We sell cleaning equipment to contractors, farms and small workshops, and our range lacks a mobile machine for yards, vehicles and tools.
We need an electric cold-water pressure washer on wheels.

1. Volume is 3,000 a year at a middle price. Cost matters, but so does repair.
2. At its outlet it gives at least 120 bar and 5 L/min.
3. It runs from an earthed 120 V, 20 A single-phase outlet. It works outdoors in spray, so live parts are closed to splashes and the cord has earth-fault protection.
4. It takes tap water at up to 4 bar. Our inlet filters and hoses fit 3/8 NPT.
5. Our hoses and guns are rated at 200 bar. The machine must stay below that, even if someone tampers with its setting.
6. Users let go of the trigger often, sometimes for minutes, with the machine switched on. This must not damage it.
7. It draws detergent through a 1/4 in hose, at one part to between 10 and 20 of water, and only when spraying at low pressure.
8. One person moves it over gravel and hoses, with at most 100 N at the hands to get it rolling. It weighs no more than 50 kg.
9. Without hose and cord it stands in a van bay 1,200 mm long, 800 mm wide and 700 mm high. For shipping, the part that the user holds comes off without tools, and the rest is no more than 400 mm high.
10. Four 1/4 in quick-connect nozzles, the hose and the cord travel on the machine.
11. A workshop can change the parts that wear in the water with hand tools, without draining any oil.
12. We cut, bend, press, weld and coat metal, and have turning and milling. Regular suppliers do castings, forgings, plastics, rubber, springs, heat treatment and electrical goods.

The designer's answer:

**What the water asks of the motor**

The outlet needs 120 bar; I size the pump's parts for 138 bar and set the unloader to 125 bar. A four-pole motor turns at about 1,725 rpm, so 5 L/min needs 2.9 cm³ a turn. Three 12 mm plungers with a 10 mm stroke displace 3 × 113 mm² × 10 mm = 3.39 cm³, or 5.85 L/min, which leaves 15% for leakage. At 138 bar the water would take 138 bar × 5.85 L/min = 1.35 kW and the shaft, with pump friction, an estimated 1.6 kW. That is too much for a 1.5 kW motor. At 125 bar the shaft needs 1.6 kW × 125/138 = 1.45 kW. A motor that draws 16.8 A for 1.5 kW would take about 16.2 A there, so I order one that draws at most 16 A.

A two-pole motor would halve the displacement, but its valves would close 58 times a second, not 29. A single plunger of the same stroke would be 20.8 mm across and load its rod with 4.7 kN, with no flow for half of each turn. Each of the three carries 138 bar × 113 mm² = 1.56 kN.

**Lying down, with the axle under the motor**

Motor and pump in line are about 470 mm long. Stood on end on a trolley, they would break the 400 mm shipping height before wheels or base are counted. So they lie flat on a barrow: two 256 mm wheels on an axle under the motor, two rubber feet behind. The motor's middle is about 20 mm ahead of the axle and the grip is 781 mm behind it. This keeps the lift with hose and cord on board to about 89 N. With the axle 60 mm further forward and the handle 100 mm shorter, it would be about 125 N.

The axle is 15.875 mm bar. With 200 N on each wheel, 51 mm outside the deck's side, it sees 10.2 N·m and 26 MPa. That leaves a factor of nine to yield for kerbs.

**A handle that drops into its frame**

One bent tube, 35 × 2 mm, forms bumper, runners and uprights. The runners pass between the tyres, and the uprights splay 13 degrees to give a wide grip. A rigid U-shaped handle can't slide into two splayed sockets, so telescoping tubes are out. Instead, the inboard side of each upright is cut away, the handle's legs drop into these cradles, and two T-knobs pull them tight. The cradle edges stop the handle swinging, and both parts use the same tube.

For strength I take 150 N at the grip, about 1.7 times the loaded machine's lift. Where the cut begins, each upright carries 32 N·m on about 1,140 mm³ of section modulus, or 28 MPa.

The deck is one 2 mm steel pressing with ribs and motor platforms, bolted into the tube at four points. Sleeves inside the tube stop the bolts flattening it.

**Three closed rods on one crank**

The motor has a standard NEMA 56C face. Its shaft enters the hollow crankshaft and drives it through a key, so there is no belt, guard or coupling.

Split connecting rods would need caps and screws. I use closed ones on eccentrics. An eccentric with 5 mm throw must be over 40 mm across to stand clear of the 30 mm shaft; mine are 42 mm. Gaps of 20 mm between them let the 12 mm rods be shifted past during assembly.

Each rod pushes and pulls a stainless plunger rod through an 8 mm pin, so no return spring is needed. The side force is about 1.56 kN × 5/38 = 205 N, and the pin's centre stays inside the 21 mm guide throughout the stroke.

**Keeping water and oil apart**

Ceramic plungers run in the water. Each passes a high-pressure cup, then a low-pressure seal. The space between drains back to the inlet, so the second seal holds only the tap's 4 bar. Beyond it a weep hole opens to the air, and a separate lip seal keeps the oil in. The brass manifold comes off with six screws and leaves that lip seal in place.

Two pressurised cylinders push the manifold off with 2 × 138 bar × 254 mm² = 7.0 kN. Cylinder one overhangs the screws, so the nearest pair takes about 2.9 kN a screw, or 146 MPa in M6.

The six valves are alike. Each lifts 2 mm, which opens the same area as its 8 mm hole. Cage, spring, valve and seat form a cartridge, and two cartridges lie under each of three plugs.

**Letting go of the trigger**

A switch that stops the motor would restart it at every pull, with the inrush that brings. I use an unloader. Hose pressure lifts a spring-loaded stem, and water returns to the inlet. The spring gives 275 N on a net 22 mm², so it opens at 125 bar. A check valve keeps the hose charged, and that pressure holds the bypass open: 125 bar × 30.6 mm² = 383 N against 332 N of spring.

The adjusting cap bottoms one turn past its setting, at 332 N / 22 mm² = 151 bar. A thermal valve dumps water that reaches 63 °C.

If the unloader's stem seized, a hose could burst. So the middle valve plug is tapped for a relief valve, ahead of the check valve. It is sealed at 170 bar, within 3%, and must pass the full 5.85 L/min within 10% more: 170 bar × 1.03 × 1.1 = 193 bar. Wide vents under its cap let the water out slowly, not as a jet.

**Soap only at low pressure**

The outlet fitting is also the injector. A 1.8 mm jet runs at 38 m/s and draws detergent past a sprung ball and through a 1 mm metering hole. This works with the wide nozzle. A narrow nozzle raises the back pressure and shuts the ball, so the user has no tap to set.

**Mains beside a wet pump**

The toggle switch carries only the coil current of a two-pole contactor, which breaks live and neutral. Both sit under a flame-retardant cover on a foam gasket. Glands seal the cords at the bracket, and the supply cord has an in-line ground-fault interrupter. Bracket and motor are earthed.

**Processes at 3,000 a year**

- Crankcase, bearing cover and rods are die-cast aluminium, with draft, and stock on the bored seats.
- The manifold is hot-forged brass, parted through the valve axes. Cut from a solid block of 144 × 97 × 54 mm, it would start at 6.3 kg.
- Valves, seats and unloader parts are turned from bar, with lead-ins for the O-rings.
- The crankshaft is turned, hardened and ground; the keyway ends in an undercut for the slotting tool. Grinding and slotting are outside the brief's shop and suppliers, so a subcontractor must be found.
- Handle panel, cover, knobs, cages and seal retainers are moulded on straight pulls.
- Tubes share one 80 mm bend radius.
- Motor, wheels, bearings, seals, ceramics, nozzles, relief valve, electrics and fasteners are bought.

**Order of assembly**

1. Weld axle and lugs to the deck, coat it, and bolt it into the bumper tube. Add feet and motor.
2. Load the plunger rods and connecting rods into the crankcase and press in their pins. Feed the crankshaft through, then fit the cover and the shaft seal.
3. Fit oil seals, retainers and plungers. Load the manifold with seals, cartridges, unloader, injector and relief valve, and screw it on.
4. Key the pump to the motor. Bolt on pump and control bracket, wire the switch and close the cover.
5. Fit wheels, handle, hook, panel and nozzles.

**Check against the brief**

- Volume and price: the processes suit 3,000 a year; not costed. Parts and tooling must be priced before release.
- 120 bar and 5 L/min: to be tested. Displacement gives 5.85 L/min. The size 2.0 nozzles pass about 5.1 L/min at the unloader's 125 bar and 5.0 L/min at 120 bar, with only 5 bar to spare for losses in injector and hose, so the outlet's pressure and flow must be tested at that setting. A pump that leaks little will send its surplus through the unloader.
- 120 V, 20 A: to be tested. With pump friction the shaft needs an estimated 1.45 kW at 125 bar, a little under the motor's rating, and the motor is ordered to draw at most 16 A there. Circuits held to 16 A for continuous loads need clearing with the approval body.
- Splashes: to be tested. The motor has vents on top and its order names no enclosure; it must ask for a totally enclosed, fan-cooled one. The terminal box still lacks a cord gland. Earth-fault protection: met for everything downstream of the interrupter. It ends 509 mm along the cord and the plug begins at 787 mm, so 278 mm stay unprotected, within the 12 in that the trade allows on pressure washers. A longer cord must add its length on the machine's side.
- 3/8 NPT: met, by 3/8-18 threads at inlet and outlet. The inlet is tapped parallel, so a tapered fitting needs thread sealant there. 4 bar feed: not shown; the orders for low-pressure seals and thermal valve must name that pressure.
- Under 200 bar: to be tested. With the cap bottomed the bypass opens at 151 bar by sum, which leaves 49 bar for friction and for the spike as the gun shuts. If the unloader's stem seizes, the relief valve must pass the full 5.85 L/min at no more than 193 bar, which leaves 7 bar. Both cases need the test, and the pump's parts, sized for 138 bar, must first be worked out for 193 bar.
- Trigger released: to be tested. The motor runs on, unloaded.
- Detergent: an estimated 1:13 to 1:16, to be tested.
- Moving it: to be tested over gravel and hoses. Hose and cord, at 40 N each, raise the weight from 41 kg to about 49 kg, too near the 50 kg limit to call it met. With the axle 60 mm further forward and the grip 100 mm nearer, the lift would be about 125 N, a miss. Where they are, it is (125 × 741 − 440 × 60) / (741 + 100 − 60) = 85 N, or about 89 N with the longer handle's 0.3 kg of tube, where 440 N is the weight without wheels and axle. All are estimates to be weighed. The push over gravel comes on top, at right angles, and 100 N at the hands leaves √(100² − 89²) = 46 N for it. If gravel takes more, the axle must go further aft. The axle's place takes weight off the feet.
- Van bay: met, at 1,143 × 705 × 646 mm over hook and hose saddle, against 1,200 × 800 × 700 mm.
- Shipping height: met, at 350 mm of 400 mm with the handle off, which takes only its two T-knobs.
- Nozzles, hose and cord on board: each has its place. Whether full coils stay on hook and saddle over gravel is to be tested. The nozzle shelf may give 4 to 8 mm under a firm thumb, an estimate to be tested.
- Service without draining oil: met. With the manifold's six screws out, water seals, valves and plungers can all be reached, and the oil seals stay in the crankcase.

One more point is open: the runners slope by 11 degrees, so the feet stand on their rounded rear edges. Their soles must be moulded to that slope.

design.py (build123d, millimetres) builds the pieces and their assembly, and ends with product, the parts list, where each made piece names the folder of its shop programs. Part 1 of 3:

FILE: design.py
"""Electric cold-water pressure washer: a 1.5 kW motor and a three-plunger pump on a two-wheeled tube cart."""
from math import atan2, cos, degrees, hypot, radians, sin, sqrt, tan

from build123d import *

# Gun, lance, hoses, outlet nipple and the inlet filter with its garden-hose swivel go on the open 3/8 NPT ports
# There is no flow switch in the coil's circuit: with the gun shut the motor runs on, unloaded, and the thermal protector dumps hot water
# Pump and post bolts, cover and manifold screws, plunger bolts, the poppet and the unloader's locknut are set with thread locker

# ---- Cart. x runs aft to the handle
WHEEL_R, WHEEL_Y, TREAD_BLOCKS = 128, 224, 64
AXLE_X, AXLE_D, AXLE_L, AXLE_HOLE = 60, 15.875, 510, 16  # 5/8 in
SHEET, BEND_R = 2, 2
RAIL_Z, DECK_Z, PAD_Z, RIB_Z, SKIRT_Z = 147, 139, 145, 143, 103
RAIL_W, BASE_R = 30, 7
BASE_PLAN = [(-136, 173), (170, 173), (393, 158)]  # x, half width
NOSE_X, NOSE_Y, NOSE_Z, RAMP_X = -121, 130, 118, 354
PADS = [(-52, 14), (42, 118)]  # motor platforms, from x to x
RIBS, RIB_W = [(163, 104), (217, 88), (271, 64), (325, 40)], 28  # x, inner end
WINDOW = [(175, -44), (290, -22), (290, 22), (175, 44)]
SPARE_HOLES = [(-32, -65), (-36, -79), (-27, -93), (-14, -103), (100, -65), (104, -79), (95, -93), (82, -103)]
RIB_HOLES = [(325, -72), (325, -106)]
SKIRT_SLOTS, SKIRT_SLOT_Z = (207, 278), 120
TUBE_D, TUBE_WALL, TUBE_R = 35, 2, 80
RUNNER_Y = BASE_PLAN[0][1] - SHEET - TUBE_D / 2
BUMPER_TOP, BUMPER_KNEE, BUMPER_HEEL = (-266, 332), (-160, 131), (399, 19)  # x, z of the bend corners
LEAN, SPLAY, HANDLE_SLOPE = 7, 13, 17
UPRIGHT_L, CRADLE_FROM, CRADLE_CUT, CRADLE_R = 318, 138, 5.5, 8  # along the upright from the heel; the cut lies inboard of the axis
REAR_BOLT_AT, KNOB_AT, HOOK_AT, HOOK_PITCH = 112, 286, 340, 54
LEG_FROM, LEG_TO, HANDLE_REACH = 214, 506, 400
NEST = CRADLE_CUT + sqrt((TUBE_D / 2) ** 2 - (TUBE_D / 2 - TUBE_WALL) ** 2 + CRADLE_CUT ** 2)  # handle axis to upright axis
FRONT_BOLT_X, FOOT_X, FOOT_H = -108, 308, 16
M8_HOLE, M6_HOLE, M5_HOLE, NECK, TAPPING_HOLE = 9, 6.6, 5.5, 8.8, 5
SLEEVE_D, SLEEVE_WALL, SLEEVE_HOLE, DRAIN_X = 12, 1.5, 12.2, 334  # crush sleeves carry each bolt's load through the tubes
SLEEVE_SEAT = sqrt((TUBE_D / 2 - TUBE_WALL) ** 2 - (SLEEVE_D / 2) ** 2)  # from a tube's axis to where a sleeve stands on its wall
KNOB_DRAW, SLEEVE_MOUTH = 1, 11  # the handle's welded sleeves end short of the uprights, so the knobs pull the handle into its cradles
CRUSH_L, HANDLE_SLEEVE_L = SLEEVE_SEAT + TUBE_D / 2, 2 * SLEEVE_SEAT + NEST - KNOB_DRAW
LUG_W, LUG_T, LUG_IN, LUG_BACK = 36, 3, 32, 32
ROD_D, HOOK_R, HOOK_THREAD = 8, 12, 54
HOOK_PATH = [(-30, 0, 0), (95, 0, 0), (126, -32, 86), (126, 32, 86), (95, 10, 0), (40, 10, 0), (40, 0, HOOK_PITCH), (-30, 0, HOOK_PITCH)]
KNOB_L, KNOB_HUB, KNOB_FLOOR, KNOB_NUT = 66, 10, 4, (8, 13, 6.8)
PANEL_WALL, PANEL_TOP, SKIRT_EDGE, PANEL_SCREWS = 3, 20.5, -4, (64, 168)
NOZZLE_S, NOZZLE_PITCH, SHELF_TOP, GROMMET_HOLE = 179, 51, 25, 17
SADDLE_S, SADDLE_R = 116, 240
PANEL_FLANGE, PANEL_FLANGE_H = [(188.8, 230), (188.8, 146), (201.8, 126)], 28  # turned down along the rear edge, behind the nozzles
PANEL_SCREW_SLOT = 10  # across the handle, for the tube's scatter and the plastic's growth

# ---- Motor, NEMA 56C on a 56H foot: 5/8 in shaft, 3/16 in key, 4.5 in pilot, four 3/8-16 holes on 5.875 in, 3.5 in shaft height
SHAFT_D, SHAFT_L, KEY, PILOT_D, FACE_PCD, SHAFT_H = 15.875, 52.3, 4.76, 114.3, 149.2, 88.9
KEYSEAT_FROM, KEY_L = 16.5, 34.9
MOTOR_D, MOTOR_L, MOTOR_FOOT, TERMINAL_BOX = 166, 253, 3, (-205, -165, -100, -70, -10, 34)
FACE_X, MOTOR_Y, MOTOR_Z = 165, 62, PAD_Z + SHAFT_H
FOOT_HOLES = [(FACE_X - x, MOTOR_Y + y) for x in (65, 192) for y in (-61.9, 61.9)]
FACE_BOLTS = [(FACE_PCD / 2 * cos(radians(a)), FACE_PCD / 2 * sin(radians(a))) for a in (135, 225, 45, 315)]

# ---- Pump
# 3 plungers x 12 mm x 10 mm stroke = 3.39 cm3 a turn: 5.85 L/min at 1725 rpm, 1.35 kW at 138 bar
CYLINDERS, UNLOADER_X = (47, 79, 111), 143
THROW, THROW_D, THROW_W, THROW_ANGLES = 5, 42, 12, (120, 0, 240)
ROD_L, BIG_END_D, EYE_D, EYE_W, PIN_D, OIL_HOLE = 38, 50, 13.5, 7.8, 8, 2
GUIDE_D, FORK_W, FORK_END, PLUNGER_D, PLUNGER_L = 18, 8, 7.2, 12, 28
# A plunger rod has one diameter through guide and oil seal, so it traps no oil. Its pin runs from y = -33 to -43, and the guide from -31 to -52
GUIDE_X, GUIDE_Y, GUIDE_RIB = 35, -31, (5, 11.5)  # oil and wrist pins come in between the guide's two ribs
ROD_END, ROD_SPIGOT_D, ROD_SPIGOT_L = 23, 8, 4  # the spigot centres the ceramic plunger
FLANGE, FLANGE_T, FLANGE_HOLE, CASE_L, BLOCK_H, BLOCK_END = 130, 22, 10.5, 134, 19, 134
MOUTH_D, COVER_X, COVER_PCD, COVER_T, COVER_BOSS_X = 94, 13, 106, 4, 27
MAIN_BEARING_X, END_BEARING_X, GLASS_X, OIL_X, OIL_Z = 19, 122, 143, 116, 45
JOINT_Y, OIL_SEAL_Y, OIL_SEAL_L, VALVE_Y, HEAD_Y = -69, -52, 4, -107, -123
SEAL_BORE, SEAL_CASE_D, SEAL_CASE_L, CUP_D, CUP_L = 24, 26, 9, 18, 5  # the seal case is wider than the crankcase's bore, and bears on its face with 2.1 kN
CASE_SPIGOT, LOW_CUP_D, LOW_CUP_L, PLUNGER_HOLE = 3, 20, 4, PLUNGER_D + 0.4  # the seal cases' spigots centre the manifold on the crankcase within 0.05
RETURN_Z, RETURN_WAY, RETURN_HOLE, RETURN_L = -11.3, (0, -cos(radians(29)), -sin(radians(29))), 2.5, 29  # from between the two water seals to the inlet
HEAD_SCREWS = [(x + 16, z) for x in CYLINDERS for z in (-10, 10)]
BOSS_Z, OUTLET_Z, INLET_Z, RELIEF_Z, OUTLET_X, INLET_X, CHECK_X = 44, 21, -33, -53, 173, 160, 156
INLET_SEAT_Z, OUTLET_SEAT_Z, SEAT_H, CAGE_H, CAGE_WEB = -20, 9, 7, 22, 11
INLET_SEAT_D, OUTLET_SEAT_D, CAGE_BORE, GROOVE_DEPTH, BYPASS_SEAT_D, BYPASS_HOLE = 16, 19.5, 16, 2.4, 12, 6
CAGE_RING, CAGE_RING_H = 12, 2  # a cage's ring is pressed on its seat, so each valve goes in as one cartridge
VALVE_T, VALVE_LIFT, STEM_LIFT, CHECK_LIFT = 1.5, 2, 1, 4
CHECK_SEAT_D, CHECK_BORE, CHECK_L = 13, 12, 16
UNLOADER_SPRING_Z, UNLOADER_SPRING_L, CAP_Z = 56, 34, 60
BARB_AT, BARB_FLAT, BARB_WASHER, BARB_FLOOR, BALL_Z = 20, 11.5, 1, 3, 14  # the flat is 14.4 wide under the 13.5 washer
G_1_8, G_1_4, NPT_3_8 = (9.73, 0.907), (13.16, 1.337), (17.15, 1.411)  # diameter, pitch
# Bores as steps of (diameter, depth from the mouth); a third size is the mouth of a lead-in for a seal. Threads stand at their major diameter
LEAD_ANGLE = 30
PLUG_PORT = [(23, 3, 23.9), (22, 13.5)]  # M22 x 1.5 under an O-ring
VALVE_BORE = [*PLUG_PORT, (20.5, 28), (OUTLET_SEAT_D, BOSS_Z - OUTLET_SEAT_Z, 20.4), (16.8, 53), (INLET_SEAT_D, BOSS_Z - INLET_SEAT_Z, 16.7), (10, BOSS_Z - INLET_Z)]
UNLOADER_BORE = [(19, 3, 20), (18, 12.5), (16.5, 15), (14, BOSS_Z - OUTLET_SEAT_Z - SEAT_H, 15), (BYPASS_SEAT_D, BOSS_Z - OUTLET_SEAT_Z, 13), (BYPASS_HOLE, BOSS_Z - INLET_Z)]
OUTLET_BORE = [*PLUG_PORT, (20.5, OUTLET_X - CHECK_X), (9, OUTLET_X - CYLINDERS[0] - 6, CHECK_SEAT_D)]  # the last cone is the check valve's seat
INLET_BORE = [(NPT_3_8[0], 12), (15.3, 15), (12, INLET_X - CYLINDERS[0] + 2)]  # for a 3/8-18 NPT fitting; tapped parallel, as NPSC
RELIEF_BORE = [(G_1_4[0], 10.5), (11.8, 13), (8, INLET_Z - RELIEF_Z)]  # G1/4
PLUNGER_BORE = [(SEAL_CASE_D, SEAL_CASE_L, 27), (CUP_D, SEAL_CASE_L + CUP_L, 19), (12.5, JOINT_Y - VALVE_Y - 2)]
PILOT_HOLE, PILOT_Z, PILOT_L, PILOT_PORT, PILOT_PORT_Z = 2, OUTLET_Z + 9, 6, 1.5, -12
GUIDE_BORE = [(SEAL_BORE, OIL_SEAL_Y - JOINT_Y, 24.5), (GUIDE_D, 40)]
PILOT_BORE, MOUTH_L, MOUTH_LEAD, OIL_SEAT, OIL_SPOT, WEEP, WEEP_Y = PILOT_D + 0.05, 11, 95.2, OIL_Z - 0.6, 26, 4, JOINT_Y + 8
COVER_TAP, HEAD_TAP, PLUNGER_TAP = (4, 3.3, 9.5, 11), (6, 5, 13, 15), (5, 4.2, 11.5, 14)  # thread, core, tapped, drilled
COVER_SCREWS, COVER_HOLE = [(COVER_PCD / 2 * cos(radians(a)), COVER_PCD / 2 * sin(radians(a))) for a in (0, 120, 240)], 4.5
THROW_PIN, PIN_SEAT, EYE_BORE, KEYWAY_W = THROW_D - 0.06, PIN_D - 0.03, PIN_D + 0.04, KEY + 0.04
# Turned outlines as (diameter, z), and O-ring grooves as (diameter, from, to)
SEAL_TRACK, MAIN_SEAT = (24.9, 9, MAIN_BEARING_X - 1), (25.01, MAIN_BEARING_X - 1, 34)  # the bearing passes freely over the seal's track
THROW_OUTLINE = [(THROW_PIN, -THROW_W / 2), (THROW_PIN, THROW_W / 2 - 1.2), (THROW_PIN - 1.4, THROW_W / 2)]  # the cone leads it into the rods
CRANK = [(23.4, 7), *((d, z) for d, *span in (SEAL_TRACK, MAIN_SEAT) for z in span), (30, 34), (30, 73), (21, 73), (21, END_BEARING_X), (15.01, END_BEARING_X), (15.01, END_BEARING_X + 10.5), (14, END_BEARING_X + 11)]
COVER_GROOVE, COVER_LIP, COVER_BORE = (MOUTH_D - 3.2, COVER_X + 3, COVER_X + 5.8), COVER_X + 9, [(52, 15), (44, 18), (35, 25)]
COVER = [(113.6, COVER_X - COVER_T), (113.6, COVER_X), (MOUTH_D - 0.05, COVER_X), (MOUTH_D - 0.05, COVER_LIP - 1), (MOUTH_D - 0.6, COVER_LIP),
         (85, COVER_LIP), (84, COVER_X), (61, COVER_X), (59, MAIN_BEARING_X + 15)]
COVER_POCKET = [(41, COVER_X - COVER_T), (54, COVER_X - COVER_T), (53, COVER_X - 1), (42, COVER_X - 1)]
CRANK_BORE, CRANK_BORE_TO, KEYWAY_TO, KEYWAY_H, END_SEAT = 15.9, 55, 50, 10.1, (35, 11.3)  # 0.3 of end float
KEYWAY_RELIEF = (21, KEYWAY_TO - 1, KEYWAY_TO + 2)  # the slotting tool runs out here
PLUNGER_ROD = [(GUIDE_D - 0.8, -7), (GUIDE_D - 0.04, -6.4), (GUIDE_D - 0.04, ROD_END - 1.5), (GUIDE_D - 1.6, ROD_END),
               (ROD_SPIGOT_D - 0.04, ROD_END), (ROD_SPIGOT_D - 0.04, ROD_END + ROD_SPIGOT_L - 0.4), (ROD_SPIGOT_D - 0.8, ROD_END + ROD_SPIGOT_L)]
RETAINER_L = OIL_SEAL_Y - OIL_SEAL_L - JOINT_Y  # its nose backs the low-pressure seal to within 0.2 of the plunger
RETAINER = [(LOW_CUP_D - 0.3, 0), (LOW_CUP_D - 0.2, CASE_SPIGOT), (SEAL_BORE - 0.2, CASE_SPIGOT), (SEAL_BORE - 0.45, RETAINER_L)]
RETAINER_BORE = [(PLUNGER_HOLE, 0), (PLUNGER_HOLE, 2), (16.4, 2), (GUIDE_D + 0.8, 4.5), (GUIDE_D + 1.1, RETAINER_L)]
SEAT_HOLE, SEAT_GROOVE = 8, (1.5, 3.7)
SEAT_SPIGOT = [(CAGE_RING + 0.08, SEAT_H - CAGE_RING_H), (CAGE_RING + 0.08, SEAT_H - 0.4), (CAGE_RING - 0.4, SEAT_H)]
SEAL_CASE_TOP = SEAL_CASE_L + CASE_SPIGOT
SEAL_CASE = [(20.5, 0), (20.5, 3), (SEAL_CASE_D - 0.65, 3), (SEAL_CASE_D - 0.05, 3.6), (SEAL_CASE_D - 0.05, SEAL_CASE_L),
             (SEAL_BORE - 0.05, SEAL_CASE_L), (SEAL_BORE - 0.05, SEAL_CASE_TOP - 0.5), (SEAL_BORE - 0.8, SEAL_CASE_TOP)]
SEAL_CASE_GROOVE, SEAL_CASE_PORT = (SEAL_CASE_D - GROOVE_DEPTH, 5, 7.2), (1.5, 1.6)
SEAL_CASE_BORE = [(LOW_CUP_D, CASE_SPIGOT + LOW_CUP_L, 20.8), (PLUNGER_HOLE, SEAL_CASE_TOP)]
VALVE = [(11.6, 0), (11.6, VALVE_T), (6.4, VALVE_T), (6.4, 2.7), (5.8, 3)]
PLUG = [(20, -11), (22, -10), (22, 0), (27, 0), (27, 2), (21.5, 2.5), (21.5, 7.3), (19, 8)]
PLUG_NECK, PLUG_HEX, PLUG_HEX_Z, PLUG_CUP = (19.8, -3, 0), 19, PLUG[5][1], OUTLET_SEAT_Z + SEAT_H + CAGE_H - BOSS_Z
PLUG_BORE = [(CAGE_BORE, PLUG_CUP - PLUG[0][1], 17.5)]
RELIEF_PORT = [(G_1_4[0], 8.5), (11.8, 11), (6, 15)]  # G1/4 through the middle plug, for the relief valve
# Check valve: its O-ring shuts drop-tight in the manifold's cone and traps the hose's pressure; the metal cone behind the ring takes the load
CHECK_GROOVE, CHECK_PORT, CHECK_CONE = (7.6, -3.4, -1.5), (3.5, 2), 2 * tan(radians(LEAD_ANGLE))
CHECK = [(7.6, -4.4), (8.8, -3.8), (8.8, CHECK_GROOVE[2]), (CHECK_SEAT_D + CHECK_CONE * CHECK_GROOVE[2], CHECK_GROOVE[2]),
         (CHECK_BORE - 0.2, (CHECK_BORE - 0.2 - CHECK_SEAT_D) / CHECK_CONE), (CHECK_BORE - 0.2, CHECK_L)]
CHECK_SPRING_Z = CHECK_L + CHECK_LIFT - CAGE_WEB + VALVE_T
CHECK_HOLLOW = [(8.5, CHECK_L - CHECK_SPRING_Z), (6, CHECK_L)]
# Unloader: hose pressure lifts the 8 mm piston, pump pressure holds the poppet on its 6 mm seat; the shank between them is 5 mm.
# It regulates on 22 mm2. Once the gun shuts and the pump's pressure falls, 30.6 mm2 hold it open: 383 N against 332 N of spring
POPPET, POPPET_HEX, POPPET_TAP = [(BYPASS_HOLE - 2, -1), (BYPASS_HOLE + 3.4, 1.7), (BYPASS_HOLE + 3.4, 8)], 8, (4, 3.3, 6.1, 7.2)
STEM = [(3.2, 3), (4, 3.4), (4, POPPET[-1][1]), (4.96, POPPET[-1][1]), (4.96, 17.5), (7.4, 17.5), (7.96, 18), (7.96, 36.5), (7, 37)]
STEM_GROOVES, STEM_RELIEF, STEM_SLOT = [(3.4, 10.6, 12), (6.4, 20.3, 21.7)], (3.1, 6.8, POPPET[-1][1]), 1.5
GLAND_NUT = [(13.4, -19), (13.95, -18.6), (13.95, -10), (16, -10), (18, -9), (18, 0), (28, 0), (28, 5), (18, 5), (18, 25), (16.6, 26), (16.6, 28)]
GLAND_NUT_GROOVES = [(11.6, -17.9, -15.8), (15.8, -3, 0), (16.6, 5, 7)]
GLAND_NUT_BORE, SHANK_MOUTH = [(14.4, 20), (8, 41, 9), (5, 47)], [(6, -13), (5, -13.3)]  # a drill's point breaks the shank bore's edge for its O-ring
SPRING_GUIDE = [(13.8, -3), (13.8, 0), (7.6, 0), (7.6, 25.5), (6.6, 26)]  # short of the cap at any setting
CAP_L, CAP_HEX, LOCKNUT_H, CAP_TURNS = 34, 22, 5, 12.5  # backed off from its locknut, the cap takes 26 bar a turn off the pressure
CAP_BORE = [(18, 11.5), (17, 13), (14.6, UNLOADER_SPRING_Z + UNLOADER_SPRING_L - CAP_Z)]  # M18 x 1; even without its locknut it bottoms one turn on, at 151 bar
CAP_DIMPLE = 4
# Injector: the jet runs at 38 m/s. Throat and diffuser win back 5.2 bar; hose, gun, soap nozzle and ball spring take 2.6
NPT_TIP = 16.67  # the outlet is 3/8-18 NPT: from its tip it widens by 1 in 16
INJECTOR = [(20, -10), (22, -9), (22, 0), (28, 0), (28, 27), (23.6, 28), (NPT_TIP + 13 / 16, 28), (NPT_TIP + 1 / 16, 40), (14.6, 41)]
INJECTOR_CUP, INJECTOR_NECK, INJECTOR_RELIEF = CHECK_X + CHECK_L + CHECK_LIFT - OUTLET_X, (23, 5, 10), (15, 28, 30.5)
INJECTOR_HEX, INJECTOR_COLLAR = 24, INJECTOR_NECK[1]  # the round collar seats on the manifold and covers the port's O-ring
JET_FEED, JET_D, JET_END, THROAT_D = (5, 14), 1.8, BARB_AT - 0.8, 2.3
DIFFUSER = [(6, 5), (4, 9), (3, 13), (THROAT_D, INJECTOR[-1][1] - JET_END)]  # drilled in steps in place of a slender cone
BARB = [(8.5, -6.5), (G_1_8[0], -5.9), (G_1_8[0], 0), (16.2, 0), (16.2, 6), (6, 6), (6, 13), (7.4, 13), (6, 16.5), (6, 17.5), (7.4, 17.5), (5.6, 23)]  # G1/8, for 1/4 in hose
BARB_HEX, BARB_HOLE, BALL_D, BALL_BORE, BARB_FLAT_W = 14, 3, 5, 5.8, 16
BARB_RELIEF, BALL_RING = (8.4, -2.2, -0.7), (3, 1.5)  # the collar over the relief centres the washer; the ball shuts on an O-ring
BARB_PORT = [(G_1_8[0], 7), (8.8, BARB_FLAT - BARB_FLOOR), (1, BARB_FLAT)]  # the last hole meters the detergent, one part to 15 of water
BALL_SQUEEZE = 0.15
BALL_RING_Z = BALL_Z + sqrt((BALL_D + BALL_RING[1] - 2 * BALL_SQUEEZE) ** 2 - sum(BALL_RING) ** 2) / 2
BARB_SEAT = BALL_RING_Z + BALL_RING[1] / 2 - BARB_FLAT - BARB_WASHER
# Springs as wire, outside, active coils, free length, fitted length
VALVE_SPRING = (0.6, 8, 4, 13, CAGE_WEB - VALVE_T)
UNLOADER_SPRING = (2.8, 14, 7.5, 38.75, UNLOADER_SPRING_L)  # 275 N on 22 mm2: opens at 125 bar
BALL_SPRING = (0.2, 3.4, 8, 11, BALL_Z - 2 - BARB_FLOOR)  # 0.1 N: opens at 0.15 bar of suction

# ---- Controls
PLATE_Y, PLATE_X, PLATE_Z = -59, (-66, FACE_X + FLANGE_T + SHEET), (164, 338)

SOLE_X, SOLE_Y, SOLE_Z = (-40, 110), -30, PLATE_Z[0] - BEND_R - SHEET  # a flange behind the plate stands on two posts
POSTS, POST_D, POST_BORE, CLINCH_HOLE = [(x, -42) for x in (-25, 80)], 14, 8, 8.7
HOOD_Y, HOOD_WIDE_Y, HOOD_STEP_X, HOOD_RELIEF, EAR_Y, NOTCH_Y, NOTCH_H = -10, 30, 124, 8, 21, -11, 38
BOX_X, BOX_Z, BOX_L, BOX_H, BOX_D, BOX_WALL, BOX_DRAFT = 45, 259, 180, 86, 78, 3, 3
BOX_FLANGE, BOX_RIB_PITCH = (216, 134, 18), 64
GASKET_T, GASKET_FREE, LIMITER_D, LIMITER_HOLE = 2, 3, 9, 9.2  # closed-cell foam, squeezed by a third down to steel limiters
GASKET_WINDOW = (BOX_L - 2 * BOX_WALL, BOX_H + 6, 8)
BOX_BOLTS = [(-98, 0), (98, 0), *((x, z) for x in (-38, 38) for z in (-56, 56))]
BOX_RIB_H, SWITCH_AT, SWITCH_HOLE = 49, 52, 12.2
SWITCH = Plane((BOX_RIB_PITCH, BOX_RIB_H - SWITCH_AT * tan(radians(BOX_DRAFT)), SWITCH_AT), (1, 0, 0), (0, cos(radians(BOX_DRAFT)), sin(radians(BOX_DRAFT))))
GRIPS, GRIP_HOLE = [(BOX_X + BOX_RIB_PITCH, 286), (72, 282)], 21

CONTACTOR_AT, CONTACTOR_SCREWS, EARTH_AT = (3, BOX_Z), 72, (82, 238)
STUD_D, BOX_STUD_D = 5, 6  # clinched studs leave no open hole in the box and no nut behind the plate
COIL_TAB = 28
CORD_D, CORD_Y, CORD_Z, CORD_YAW, CORD_HOLE = 11, -6, 315, -3.3, 19
GFCI_AT, GFCI_L, TAG_AT, TAG_L, PLUG_AT = 278, 197, 541, 240, 797

X, Y, Z = Vector(1, 0, 0), Vector(0, 1, 0), Vector(0, 0, 1)
SIDES = (-1, 1)
CUT, ABOVE = Mode.SUBTRACT, (Align.CENTER, Align.CENTER, Align.MIN)


# ---- Features that many pieces share; each works in the open BuildPart
def facing(origin, way):
    return Plane(origin, z_dir=way)


def ring(points, plane=Plane.XY, mode=Mode.ADD):
    """Revolves a closed outline of (diameter, z) about the plane's normal."""
    with BuildSketch(Plane.XZ) as section:
        Polygon(*[(d / 2, z) for d, z in points], align=None)
    add(plane.location * revolve(section.sketch, Axis.Z, mode=Mode.PRIVATE), mode=mode)


def spindle(points, plane=Plane.XY, mode=Mode.ADD):
    """The same, solid to the axis."""
    ring([(0, points[0][1]), *points, (0, points[-1][1])], plane, mode)


def sleeve(inner, outer, z0, z1, plane=Plane.XY, mode=Mode.ADD):
    ring([(inner, z0), (outer, z0), (outer, z1), (inner, z1)], plane, mode)


def bore_outline(steps):
    outline, top = [], 0
    for d, depth, *lead in steps:
        if lead:
            outline.append((lead[0], top))
            top += (lead[0] - d) / 2 / tan(radians(LEAD_ANGLE))
        outline += [(d, top), (d, depth)]
        top = depth
    return outline


def bore(steps, mouth, way):
    """A stepped hole that goes in from its mouth."""
    spindle(bore_outline(steps), facing(mouth, way), CUT)


def grooves(*cuts):
    for d, z0, z1 in cuts:
        sleeve(d, d + 8, z0, z1, mode=CUT)


def prism(points, plane, amount, taper=0, r=0, mode=Mode.ADD):
    anticlockwise = sum(a[0] * b[1] - a[1] * b[0] for a, b in zip(points, points[1:] + points[:1])) > 0
    with BuildSketch(plane) as outline:
        Polygon(*(points if anticlockwise else points[::-1]), align=None)
        if r:
            fillet(outline.vertices(), r)
    return extrude(outline.sketch, amount, taper=taper, mode=mode)


def rectangle(x0, x1, y0, y1):
    return [(x0, y0), (x1, y0), (x1, y1), (x0, y1)]


def square(x, y, side):
    return rectangle(x - side / 2, x + side / 2, y - side / 2, y + side / 2)


def block(x0, x1, y0, y1, z0, z1, mode=Mode.ADD):
    prism(rectangle(x0, x1, y0, y1), Plane.XY.offset(z0), z1 - z0, mode=mode)


def hexagon(flats, z0, z1, mode=Mode.ADD):
    with BuildSketch(Plane.XY.offset(z0)) as section:
        RegularPolygon(flats / 2, 6, major_radius=False)
    extrude(section.sketch, z1 - z0, mode=mode)


def bent(points, radius, d, wall=0):
    """Rod or tube along a polyline with round bends."""
    with BuildLine() as path:
        FilletPolyline(*points, radius=radius)
    with BuildSketch(facing(points[0], Vector(points[1]) - Vector(points[0]))) as section:
        Circle(d / 2)
        if wall:
            Circle(d / 2 - wall, mode=CUT)
    sweep(section.sketch, path.wire())


def angle_section(plane, a, b, t, r, length):
    """A bent corner at the plane's origin, with legs a along x and b along y."""
    with BuildSketch(plane) as section:
        Polygon((0, 0), (a, 0), (a, t), (t, t), (t, b), (0, b), align=None)
        fillet(section.vertices().sort_by_distance((0, 0, 0))[0], r + t)
        fillet(section.vertices().sort_by_distance((t, t, 0))[0], r)
    extrude(section.sketch, length, dir=plane.z_dir)


# ---- Places on the frame
def upright(side, along, inboard=0):
    """On an upright's axis: x runs up the tube and z points outboard."""
    up = Vector(tan(radians(LEAN)), side * tan(radians(SPLAY)), 1).normalized()
    out = Vector(0, side * cos(radians(SPLAY)), -sin(radians(SPLAY)))
    return Plane(Vector(BUMPER_HEEL[0], side * RUNNER_Y, BUMPER_HEEL[1]) + up * along - out * inboard, up, out)


def runner(side, x):
    """On a runner's axis: z points to the floor."""
    (x0, z0), (x1, z1) = BUMPER_KNEE, BUMPER_HEEL
    return facing((x, side * RUNNER_Y, z0 + (z1 - z0) * (x - x0) / (x1 - x0)), (z1 - z0, 0, x0 - x1))


def lug_plane(side):
    """Where an end lug touches its upright: x runs aft and z outboard."""
    seat = upright(side, REAR_BOLT_AT, TUBE_D / 2)
    return Plane(seat.origin, X, seat.z_dir)


ELBOW = upright(1, LEG_TO, NEST).origin
PANEL = Plane((ELBOW.X, 0, ELBOW.Z), X, Z).rotated((0, -HANDLE_SLOPE, 0))
BUMPER_HALF = [upright(1, UPRIGHT_L).origin, *(Vector(x, RUNNER_Y, z) for x, z in (BUMPER_HEEL, BUMPER_KNEE, BUMPER_TOP))]
HANDLE_HALF = [upright(1, LEG_FROM, NEST).origin, ELBOW, ELBOW + PANEL.x_dir * HANDLE_REACH]
BUMPER_PATH, HANDLE_PATH = ([*half, *(Vector(p.X, -p.Y, p.Z) for p in half[::-1])] for half in (BUMPER_HALF, HANDLE_HALF))
FRONT_BOLT_Z, LUG_X = runner(1, FRONT_BOLT_X).origin.Z, BASE_PLAN[-1][0] - lug_plane(1).origin.X
PANEL_HOLES = [(s, side * ELBOW.Y) for side in SIDES for s in PANEL_SCREWS]
# Sleeves as planes on a tube's axis that face the way in
BUMPER_SLEEVES = [*(facing(runner(side, FRONT_BOLT_X).origin, Y * side) for side in SIDES), *(facing(upright(side, REAR_BOLT_AT).origin, -upright(side, 0).z_dir) for side in SIDES)]
HOOK_SLEEVES, HANDLE_SLEEVES = [upright(1, HOOK_AT + up, NEST) for up in (0, HOOK_PITCH)], [upright(side, KNOB_AT, NEST) for side in SIDES]
# Tube holes as (plane on the axis, diameter, depth from the side that the plane faces)
BUMPER_HOLES = [*((plane, d, depth) for plane in BUMPER_SLEEVES for d, depth in ((M8_HOLE, TUBE_D), (SLEEVE_HOLE, 5))),
                *((runner(side, x), TAPPING_HOLE, 7) for side in SIDES for x in (FOOT_X, DRAIN_X)),  # the foot's screw; a drain at the lowest point
                *((upright(side, KNOB_AT), NECK, 5) for side in SIDES)]
HANDLE_HOLES = [*((upright(side, along, NEST), M8_HOLE, TUBE_D) for side in SIDES for along in (KNOB_AT, HOOK_AT, HOOK_AT + HOOK_PITCH)),
                *((plane, SLEEVE_HOLE, 5) for plane in HOOK_SLEEVES + HANDLE_SLEEVES),
                *((facing(PANEL.from_local_coords((s, y, 0)), PANEL.z_dir), TAPPING_HOLE, 5) for s, y in PANEL_HOLES)]


# ---- Cart
def base_form(t):
    """All that lies under the base's top skin, t below it."""
    k, top, deck = t * tan(radians(22.5)), RAIL_Z - t, DECK_Z - t
    plan = [(BASE_PLAN[0][0] - 20, BASE_PLAN[0][1]), *BASE_PLAN[1:], (BASE_PLAN[-1][0] + 20, BASE_PLAN[-1][1] - 1.35)]
    both = lambda half: [*((x, -y) for x, y in half), *half[::-1]]
    with BuildPart() as form:
        prism(both([(x, y - t) for x, y in plan]), Plane.XY.offset(60), top - 60)
        fillet([e for e in form.edges().group_by(Axis.Z)[-1] if abs(e.center().Y) > 1], BASE_R - t)
        inner = RAIL_W + RAIL_Z - DECK_Z - k
        floor = both([(plan[0][0] - 5, plan[0][1] - inner), (plan[1][0], plan[1][1] - inner), (RAMP_X + k, plan[2][1] + 2.5 - inner)])
        rim = both([(plan[0][0] - 5, plan[0][1] - RAIL_W + k), (plan[1][0], plan[1][1] - RAIL_W + k), (RAMP_X + 28 + k, plan[2][1] + 0.6 - RAIL_W + k)])
        add(Solid.make_loft([Wire.make_polygon([(x, y, z) for x, y in outline]) for outline, z in ((floor, deck), (rim, top))], True), mode=CUT)
        for x0, x1 in PADS:
            prism(rectangle(x0 + k, x1 - k, -150, 150), Plane((0, 0, PAD_Z - t), X, -Z), PAD_Z - DECK_Z, -45)
        for x, y in RIBS:
            for side in SIDES:
                prism(rectangle(x - RIB_W / 2 + k, x + RIB_W / 2 - k, side * (y + k), side * 146), Plane((0, 0, RIB_Z - t), X, -Z), RIB_Z - DECK_Z, -45, 8 - k)
        with BuildSketch(Plane.XZ) as nose:
            Polygon(*rectangle(plan[0][0], NOSE_X + 12, 60, top), align=None)
            with Locations((NOSE_X + t, deck)):
                RectangleRounded(60, 120, BASE_R - t, align=(Align.MIN, Align.MAX), mode=CUT)
        extrude(nose.sketch, NOSE_Y + 3 + t, both=True, mode=CUT)
    return form.part


def make_base():
    with BuildPart() as base:
        add(base_form(0))
        add(base_form(SHEET), mode=CUT)
        block(BASE_PLAN[0][0], BASE_PLAN[-1][0], -200, 200, SKIRT_Z, 200, Mode.INTERSECT)
        block(-200, NOSE_X + 12, -NOSE_Y - 8, NOSE_Y + 8, 0, NOSE_Z, CUT)
        block(-200, NOSE_X - 1, -RUNNER_Y - 12, RUNNER_Y + 12, 0, 200, CUT)  # the bumper rises here
        for side in SIDES:
            block(-200, NOSE_X + 14, side * NOSE_Y, side * (NOSE_Y + 15), 0, 200, CUT)
            bore([(AXLE_HOLE, 10)], (AXLE_X, side * 178, WHEEL_R), Y * -side)
            bore([(M8_HOLE, 10)], (FRONT_BOLT_X, side * 178, FRONT_BOLT_Z), Y * -side)
        with BuildSketch(Plane.XZ):
            with Locations(*[(x, SKIRT_SLOT_Z) for x in SKIRT_SLOTS]):
                SlotOverall(14, 9)
        extrude(amount=200, both=True, mode=CUT)
        with BuildSketch(Plane.XY.offset(DECK_Z - 5)) as holes:
            Polygon(*WINDOW, align=None)
            fillet(holes.vertices(), 6)
            with Locations(*FOOT_HOLES, *SPARE_HOLES, *RIB_HOLES):
                Circle(M8_HOLE / 2)
            with Locations(*POSTS):
                Circle(POST_BORE / 2)
        extrude(amount=20, mode=CUT)
    return base.part


def make_axle():
    with BuildPart() as axle:
        Cylinder(AXLE_D / 2, AXLE_L)
    return axle.part


def make_end_lug():
    with BuildPart() as lug:
        angle_section(Plane((LUG_X, -LUG_W / 2, 0), X, Y), LUG_BACK, LUG_IN, LUG_T, LUG_T, LUG_W)
        bore([(M8_HOLE, LUG_T)], (0, 0, 0), -Z)
    return lug.part


def tube_holes(holes):
    for plane, d, depth in holes:
        bore([(d, depth + 2)], plane.offset(TUBE_D / 2 + 1).origin, -plane.z_dir)


def make_bumper():
    with BuildPart() as tube:
        bent(BUMPER_PATH, TUBE_R, TUBE_D, TUBE_WALL)
        tube_holes(BUMPER_HOLES)
        for side in SIDES:
            prism(rectangle(CRADLE_FROM, UPRIGHT_L + 20, side * CRADLE_CUT, side * 40), cradle_plane(side), -TUBE_D - 2, r=CRADLE_R, mode=CUT)
            prism(square(0, 0, NECK), upright(side, KNOB_AT, -12), 8, mode=CUT)
    return tube.part


def cradle_plane(side):
    """Just behind an upright: x runs up the tube and z aft."""
    heel = upright(side, 0)
    return Plane(heel.origin, heel.x_dir, heel.z_dir.cross(heel.x_dir) * side).offset(TUBE_D / 2 + 1)


def make_handle():
    with BuildPart() as tube:
        bent(HANDLE_PATH, TUBE_R, TUBE_D, TUBE_WALL)
        tube_holes(HANDLE_HOLES)
    return tube.part


def make_sleeve(length):
    return make_ring(SLEEVE_D - 2 * SLEEVE_WALL, SLEEVE_D, length)


def make_handle_sleeve():
    with BuildPart() as tube:
        add(make_sleeve(HANDLE_SLEEVE_L))
        with Locations((0, 0, HANDLE_SLEEVE_L)):
            CounterSinkHole(M8_HOLE / 2, SLEEVE_MOUTH / 2, counter_sink_angle=90)  # leads the bolt in
    return tube.part


def make_hook():
    with BuildPart() as hook:
        bent(HOOK_PATH, HOOK_R, ROD_D)
    return hook.part


def make_foot():
    with BuildPart() as foot:
        ring([(6.4, 0), (40, 0), (38, FOOT_H), (15, FOOT_H), (14, 7), (6.4, 7)])
        fillet(foot.edges().filter_by(GeomType.CIRCLE).group_by(Axis.Z)[-1].sort_by(SortBy.RADIUS)[-1], 3)
    return foot.part


def dish(t):
    """Cuts the knob's hollow back, or t under it."""
    with Locations((0, 0, KNOB_HUB + 9 + 100)):
        Cylinder(100 + t, 40, rotation=(90, 0, 0), mode=CUT)


def knob_hollows():
    with BuildPart() as hollows:
        prism([(-30.5, -3.9), (0, -10.8), (30.5, -3.9), (30.5, 3.9), (0, 10.8), (-30.5, 3.9)], Plane.XY.offset(KNOB_HUB), 15, 2, 2.5)
        spindle([(23.6, KNOB_HUB), (24.6, 25)], mode=CUT)
        dish(2.8)
    return hollows.part


def make_knob():
    tip = KNOB_L / 2
    with BuildPart() as knob:
        prism([(-tip, -6), (0, -13.5), (tip, -6), (tip, 6), (0, 13.5), (-tip, 6)], Plane.XY.offset(KNOB_HUB), 15, 2, 4.5)
        dish(0)
        add(knob_hollows(), mode=CUT)
        spindle([(20, 0), (21, KNOB_HUB)])
        spindle([(18.6, KNOB_HUB + 2.6), (19.4, 25)], mode=CUT)
        hexagon(KNOB_NUT[1], KNOB_FLOOR, KNOB_FLOOR + KNOB_NUT[2], CUT)  # moulded round its nut
        spindle([(8.6, 0), (8.4, KNOB_FLOOR), (9.8, KNOB_FLOOR), (10, KNOB_HUB + 2.6)], mode=CUT)
    return knob.part


def panel_form(t):
    """All that lies under the panel's top skin, t below it. x runs up the slope of the handle."""
    def section(plane, points, radii):
        with BuildSketch(plane) as sketch:
            Polygon(*points, align=None)
            for corner, r in radii.items():
                fillet(sketch.vertices().sort_by_distance((*points[corner], 0))[0], r)
            if t:
                offset(amount=-t, kind=Kind.INTERSECTION)
        return sketch.sketch
    with BuildPart() as form:
        across = [(-8, -80), (8, -6), (20, 18), (27, 29), (42, 29), (47, PANEL_TOP), (250, PANEL_TOP), (250, -80)]
        extrude(section(Plane.XZ, across, {3: 6, 4: 5}), 330, both=True)
        prism([(181 + t, -330), (181 + t, -142 + t), (155 + t, -116 + t / 2), (155 + t, 116 - t / 2), (181 + t, 142 - t), (181 + t, 330), (250 - t, 330), (250 - t, -330)],
              Plane.XY.offset(PANEL_TOP - t), SHELF_TOP - PANEL_TOP, 8)
        side = [(-279, -80), (-271.5, 8), (-258, 30), (340, 30), (340, -80)]
        extrude(section(Plane.YZ, side, {1: 20}), 260, both=True, mode=Mode.INTERSECT)
        trough = [(-262, -90), (-262, 4), (-280, -12), (-326, -14), (-336, 8), (-360, 8), (-360, -90)]
        revolve(section(Plane.YZ.offset(SADDLE_S), trough, {2: 20, 3: 10, 4: 6}).rotate(saddle := Axis((SADDLE_S, 0, -SADDLE_R), Y), -28), saddle, 56)
    return form.part


PANEL_PLAN = [(6, -188), (27, -218), (27, -268), (30, -345), (202, -345), (190, -275), (190, -146), (203, -126), (203, 126), (190, 146), (190, 304), (146, 304),
              (149, 210), (81, 210), (81, 260), (58, 262), (58, 286), (16, 286), (16, 270), (27, 268), (27, 218), (6, 188)]
PANEL_WINDOW, PANEL_SLOTS, PANEL_SLOT_PITCH = (76, 148, -247, -210), 6, 65


def make_panel():
    with BuildPart() as panel:
        add(panel_form(0))
        add(panel_form(PANEL_WALL), mode=CUT)
        prism(PANEL_PLAN, Plane.XY.offset(-50), 90, 0.6, 3, Mode.INTERSECT)
        block(0, 20, -220, 220, -60, SKIRT_EDGE, CUT)
        with BuildSketch(Plane.XY.offset(-5)) as openings:
            Polygon(*rectangle(*PANEL_WINDOW), align=None)
            fillet(openings.vertices(), 3)
            with Locations((28, 0)), GridLocations(0, PANEL_SLOT_PITCH, 1, PANEL_SLOTS):
                SlotOverall(28, 8.5)
        extrude(amount=40, taper=-1, mode=CUT)
        with BuildSketch():
            with Locations((NOZZLE_S, 0)), GridLocations(0, NOZZLE_PITCH, 1, 5):
                Circle(GROMMET_HOLE / 2)
            with Locations(*PANEL_HOLES):
                SlotOverall(PANEL_SCREW_SLOT, M6_HOLE, rotation=90)
        extrude(amount=40, mode=CUT)
        edge = [*PANEL_FLANGE, *((s, -y) for s, y in PANEL_FLANGE[::-1])]
        prism([*edge, *((s - PANEL_WALL, y) for s, y in edge[::-1])], Plane((0, 0, SHELF_TOP - PANEL_WALL), X, -Z), PANEL_FLANGE_H, 0.8)
        for s in (152, 176):  # ribs of the gun rest
            prism(rectangle(s, s + 2.6, 244, 301), Plane.XY.offset(PANEL_TOP), 8, 2)
        prism(rectangle(52, 54.6, 262, 284), Plane.XY.offset(PANEL_TOP), 8, 2)
    return panel.part


# ---- Pump: crank end
def pin_y(angle):
    return THROW * cos(radians(angle)) - sqrt(ROD_L ** 2 - (THROW * sin(radians(angle))) ** 2)


def case_room():
    """The oil room as the die's core leaves it, between the two guide ribs."""
    with BuildPart() as room:
        spindle([(MOUTH_D - 1, COVER_X - 0.5), (89.4, END_BEARING_X + 4), (84, CASE_L - 4)], Plane.YZ)
        ring([(0, END_BEARING_X), (44, END_BEARING_X), (46, CASE_L), (0, CASE_L)], Plane.YZ, CUT)
        for side in SIDES:
            prism(rectangle(-55, GUIDE_Y, *(side * z for z in GUIDE_RIB)), Plane.YZ.offset(GUIDE_X), CASE_L - GUIDE_X, -0.55, mode=CUT)
            prism([(OIL_X - 20, side * 39), (CASE_L, side * 38), (CASE_L, side * 50), (OIL_X - 20, side * 50)], Plane.XZ.offset(-40), 80, mode=CUT)
    return room.part


def case_cores(mode):
    add(case_room(), mode=mode)
    spindle([(PILOT_D - 0.6, 0), (PILOT_D - 1.6, COVER_X - 0.5)], Plane.YZ, mode)
    spindle([(34.2, END_BEARING_X), (33.4, END_BEARING_X + 10.5), (28, END_BEARING_X + 10.5), (27.6, END_BEARING_X + 13), (17.6, END_BEARING_X + 13), (17, GLASS_X)], Plane.YZ, mode)
    for y, z in FACE_BOLTS:
        spindle([(FLANGE_HOLE + 0.8, 0), (FLANGE_HOLE, FLANGE_T)], facing((0, y, z), X), mode)
    for y, z in COVER_SCREWS:
        spindle([(3.1, COVER_X - 0.5), (2.6, COVER_X + 6)], facing((0, y, z), X), mode)


def guide_cores(mode):
    for x in CYLINDERS:
        spindle([(SEAL_BORE - 0.6, -0.5), (SEAL_BORE - 1.4, 16.5), (GUIDE_D - 0.6, 16.5), (GUIDE_D - 1.4, 39)], facing((x, JOINT_Y, 0), Y), mode)
        prism(rectangle(x + 13.5, x + 18.5, -4.5, 4.5), Plane.XZ.offset(0.5 - JOINT_Y), -19, 1.2, 2.4, mode)
    for x, z in HEAD_SCREWS:
        spindle([(4.8, -0.5), (4, 21)], facing((x, JOINT_Y, z), Y), mode)


def case_casting():
    """The crankcase as cast, with stock in its seats."""
    with BuildPart() as case:
        prism(rectangle(-FLANGE / 2, FLANGE / 2, -FLANGE / 2, FLANGE / 2), Plane.YZ, 6, 2, 12)
        spindle([(180, 0), (180, 4), (120, 5.2)], Plane.YZ, Mode.INTERSECT)
        spindle([(122, 0), (121, COVER_X + 3.5), (101, COVER_X + 4.5), (97.4, CASE_L - 9), (94, CASE_L - 3.5), (86, CASE_L), (44, CASE_L + 0.5), (30, CASE_L + 3), (28, GLASS_X)], Plane.YZ)
        for y, z in FACE_BOLTS:
            spindle([(21, 0), (20, FLANGE_T)], facing((0, y, z), X))
            prism(rectangle(58, 67, -2, 2), Plane((0, 0, 0), (0, y, z), X), COVER_X + 3, 1.5)
        for y, z in COVER_SCREWS:
            spindle([(10, COVER_X), (9, COVER_BOSS_X)], facing((0, y, z), X))
        for side in SIDES:
            prism([(OIL_X - 16, side * OIL_Z), (GLASS_X, side * (OIL_Z - 0.6)), (GLASS_X, side * 60), (OIL_X - 18, side * 60)], Plane.XZ.offset(-40), 80, mode=CUT)
        for x in CYLINDERS:
            spindle([(29.6, -0.5), (30.8, 29)], facing((x, JOINT_Y, 0), Y))
            prism(rectangle(x + 11, x + 21, -15, 15), Plane.XZ.offset(0.5 - JOINT_Y), -29.5, -1.2, 4.9)
        case_cores(CUT)
        guide_cores(CUT)
    return case.part


def tapped(d, core, depth, drilled, mouth, way):
    spindle([(d, 0), (d, depth), (core, depth), (core, drilled), (0.1, drilled + 0.18 * core)], facing(mouth, way), CUT)

def make_crankcase():
    with BuildPart() as case:
        add(case_casting())
        block(0, GLASS_X, JOINT_Y - 5, JOINT_Y, -30, 30, CUT)
        bore([(PILOT_BORE, COVER_X), (MOUTH_D, COVER_X + MOUTH_L, MOUTH_LEAD)], (0, 0, 0), X)
        bore([END_SEAT], (END_BEARING_X, 0, 0), X)
        bore([(20, 9)], (GLASS_X, 0, 0), -X)  # M20 x 1.5
        for y, z in COVER_SCREWS:
            tapped(*COVER_TAP, (COVER_X, y, z), X)
        for x in CYLINDERS:
            bore(GUIDE_BORE, (x, JOINT_Y, 0), Y)
            bore([(WEEP, 12)], (x, WEEP_Y, -BLOCK_H - 2), Z)  # weep hole
        for x, z in HEAD_SCREWS:
            bore([(HEAD_TAP[0], HEAD_TAP[2]), (HEAD_TAP[1], HEAD_TAP[3])], (x, JOINT_Y, z), Y)
        for side in SIDES:
            bore([(OIL_SPOT, 2), (16, 12)], (OIL_X, 0, side * (OIL_SEAT + 2)), Z * -side)  # M16 x 1.5
    return case.part

def make_bearing_cover():
    with BuildPart() as cover:
        spindle(COVER)
        ring(COVER_POCKET, mode=CUT)
        grooves(COVER_GROOVE)
        bore(COVER_BORE, (0, 0, COVER[-1][1]), -Z)
        for y, z in COVER_SCREWS:
            bore([(COVER_HOLE, COVER_T)], (y, z, COVER_X), -Z)
    return cover.part


def throw_centre(angle):
    return THROW * cos(radians(angle)), THROW * sin(radians(angle))


def make_crankshaft():
    with BuildPart() as crank:
        spindle(CRANK)
        for z, angle in zip(CYLINDERS, THROW_ANGLES):
            spindle(THROW_OUTLINE, Plane((*throw_centre(angle), z)))
        spindle([(CRANK_BORE, 0), (CRANK_BORE, CRANK_BORE_TO), (0.1, CRANK_BORE_TO + 2.9)], mode=CUT)
        sleeve(0, *KEYWAY_RELIEF, mode=CUT)
        block(0, KEYWAY_H, -KEYWAY_W / 2, KEYWAY_W / 2, 0, KEYWAY_TO, CUT)
    return crank.part


def rod_casting():
    with BuildPart() as rod:
        spindle([(BIG_END_D, 0), (BIG_END_D - 0.4, THROW_W / 2)])
        with BuildSketch():
            with BuildLine():
                Polyline((ROD_L, EYE_D / 2), (20, 6), (20, -6), (ROD_L, -EYE_D / 2))
                ThreePointArc((ROD_L, -EYE_D / 2), (ROD_L + EYE_D / 2, 0), (ROD_L, EYE_D / 2))
            make_face()
        extrude(amount=EYE_W / 2, taper=2)
        spindle([(THROW_D - 1.4, 0), (THROW_D - 1, THROW_W / 2 - 1.4), (THROW_D + 1.2, THROW_W / 2)], mode=CUT)  # the flare stays as a lead-in
        mirror(about=Plane.XY)
    return rod.part


def make_connecting_rod():
    with BuildPart() as rod:
        add(rod_casting())
        Hole(THROW_D / 2)
        with Locations((ROD_L, 0)):
            Hole(EYE_BORE / 2)
        bore([(OIL_HOLE, EYE_D)], (ROD_L + EYE_D, 0, 0), -X)
    return rod.part


def make_plunger_rod():
    with BuildPart() as rod:
        spindle(PLUNGER_ROD)
        block(-FORK_W / 2, FORK_W / 2, -GUIDE_D, GUIDE_D, -GUIDE_D, FORK_END, CUT)
        bore([(PIN_SEAT, GUIDE_D)], (-GUIDE_D / 2, 0, 0), X)
        tapped(*PLUNGER_TAP, (0, 0, PLUNGER_ROD[-1][1]), -Z)
    return rod.part


def make_seal_retainer():
    with BuildPart() as retainer:
        ring([*RETAINER, *RETAINER_BORE[::-1]])
        prism([(-2.5, 5), (2.5, 5), (3, RETAINER_L), (-3, RETAINER_L)], Plane.XZ, SEAL_BORE, mode=CUT)  # drain notch
    return retainer.part


# ---- Pump: wet end
def return_mouth(x):
    return Vector(x, JOINT_Y - SEAL_CASE_L, RETURN_Z)


def manifold_forging(stock=0):
    """The brass body. Faces that are machined carry stock, shaped as low cones for draft."""
    def end(d, z, way=1):
        return [(d, z + way * stock), (0.1, z + way * (stock + d / 24))][::way] if stock else [(d, z)]
    with BuildPart() as body:
        for x in CYLINDERS:
            spindle([(20, INLET_Z), (27, -24), (27, 4), (30, 7), (30, 14), (28, 16), (28, 26), (30, 28), (30, 33), (28, 35), (28, 37), (30, 39), *end(30, BOSS_Z)], facing((x, VALVE_Y, 0), Z))
            spindle([(9, 0), (9, RETURN_L)], facing(return_mouth(x), RETURN_WAY))
        spindle([(17, INLET_Z), (17, 2), (27, 9), *end(27, BOSS_Z)], facing((UNLOADER_X, VALVE_Y, 0), Z))
        spindle([*end(21, RELIEF_Z, -1), (21, INLET_Z)], facing((CYLINDERS[0], VALVE_Y, 0), Z))
        spindle([(0.1, CYLINDERS[0] - 14), (16, CYLINDERS[0] - 12), (23, CYLINDERS[0] - 7), (23, INLET_X - 15), (27, INLET_X - 12), *end(27, INLET_X)], facing((0, VALVE_Y, INLET_Z), X))
        spindle([(22, UNLOADER_X), (30, UNLOADER_X + 8), *end(30, OUTLET_X)], facing((0, VALVE_Y, OUTLET_Z), X))
        parting = Plane.XZ.offset(-VALVE_Y)
        for amount in (8, -8):
            prism(rectangle(CYLINDERS[0], UNLOADER_X, INLET_Z, BOSS_Z - 3), parting, amount, 5, 3)
        prism(rectangle(CYLINDERS[0] - 18, BLOCK_END + 2, -BLOCK_H - 1, BLOCK_H + 1), parting, VALVE_Y - JOINT_Y - stock, 3, 8)
        for x, z in HEAD_SCREWS:
            spindle([(15, 0), (13 - stock / 8, VALVE_Y - HEAD_Y + stock)], facing((x, VALVE_Y, z), -Y))
    return body.part


def make_manifold():
    with BuildPart() as manifold:
        add(manifold_forging())
        for x in CYLINDERS:
            bore(VALVE_BORE, (x, VALVE_Y, BOSS_Z), -Z)
            bore(PLUNGER_BORE, (x, JOINT_Y, 0), -Y)
            spindle([(RETURN_HOLE, -1), (RETURN_HOLE, RETURN_L)], facing(return_mouth(x), RETURN_WAY), CUT)
        bore(UNLOADER_BORE, (UNLOADER_X, VALVE_Y, BOSS_Z), -Z)
        bore(OUTLET_BORE, (OUTLET_X, VALVE_Y, OUTLET_Z), -X)
        bore([(PILOT_HOLE, PILOT_L)], (CHECK_X, VALVE_Y, PILOT_Z), -X)  # hose pressure to the unloader's piston
        bore(INLET_BORE, (INLET_X, VALVE_Y, INLET_Z), -X)
        bore(RELIEF_BORE, (CYLINDERS[0], VALVE_Y, RELIEF_Z), Z)
        for x, z in HEAD_SCREWS:
            bore([(M6_HOLE, JOINT_Y - HEAD_Y)], (x, JOINT_Y, z), -Y)
    return manifold.part


def seat_outline(d, length=SEAT_H):
    return [(d - 0.65, 0), (d - 0.05, 0.6), (d - 0.05, length)]


def make_seat(d, hole=SEAT_HOLE, spigot=SEAT_SPIGOT):
    with BuildPart() as seat:
        spindle([*seat_outline(d, spigot[0][1]), *spigot] if spigot else seat_outline(d))
        grooves((d - GROOVE_DEPTH, *SEAT_GROOVE))
        Hole(hole / 2)
    return seat.part


def make_seal_case():
    with BuildPart() as case:
        spindle(SEAL_CASE)
        grooves(SEAL_CASE_GROOVE)
        bore(SEAL_CASE_BORE, (0, 0, SEAL_CASE_TOP), -Z)
        bore([(SEAL_CASE_PORT[0], SEAL_CASE_D / 2)], (0, 0, SEAL_CASE_PORT[1]), X)
    return case.part


def make_turned(outline, *cuts):
    with BuildPart() as piece:
        spindle(outline)
        grooves(*cuts)
    return piece.part


CAGE_ROOM = [(CAGE_RING, -CAGE_RING_H), (CAGE_RING, 0), (CAGE_RING - 0.24, CAGE_WEB)]


def make_cage():
    with BuildPart() as cage:
        spindle([(CAGE_BORE - 0.3, -CAGE_RING_H), (CAGE_BORE - 0.36, 0)])
        spindle([(11.6, CAGE_WEB), (11.5, CAGE_WEB + 2)])
        for angle in range(0, 360, 90):
            prism(rectangle(5, 7.6, -1.6, 1.6), Plane.XY.rotated((0, 0, angle)), CAGE_H, 0.6)
        spindle(CAGE_ROOM, mode=CUT)
        spindle([(11, CAGE_WEB + 2), (11.3, CAGE_H)], mode=CUT)
        spindle([(4, VALVE[-1][1] + VALVE_LIFT), (4.3, CAGE_WEB)])  # stops the valve
    return cage.part


def make_check_valve():
    with BuildPart() as valve:
        spindle(CHECK)
        grooves(CHECK_GROOVE)
        bore(CHECK_HOLLOW, (0, 0, CHECK_L), -Z)
        bore([(CHECK_PORT[0], CHECK_BORE)], (CHECK_BORE / 2, 0, CHECK_PORT[1]), -X)
    return valve.part


def make_valve_plug():
    with BuildPart() as plug:
        spindle(PLUG)
        grooves(PLUG_NECK)
        with BuildSketch(Plane.XY.offset(PLUG_HEX_Z)):
            Circle(15)
            RegularPolygon(PLUG_HEX / 2, 6, major_radius=False, mode=CUT)
        extrude(amount=10, mode=CUT)
        bore(PLUG_BORE, (0, 0, PLUG[0][1]), Z)
    return plug.part

def make_relief_plug():
    """A valve plug with a port for the relief valve."""
    with BuildPart() as plug:
        add(make_valve_plug())
        bore(RELIEF_PORT, (0, 0, PLUG[-1][1]), -Z)
    return plug.part
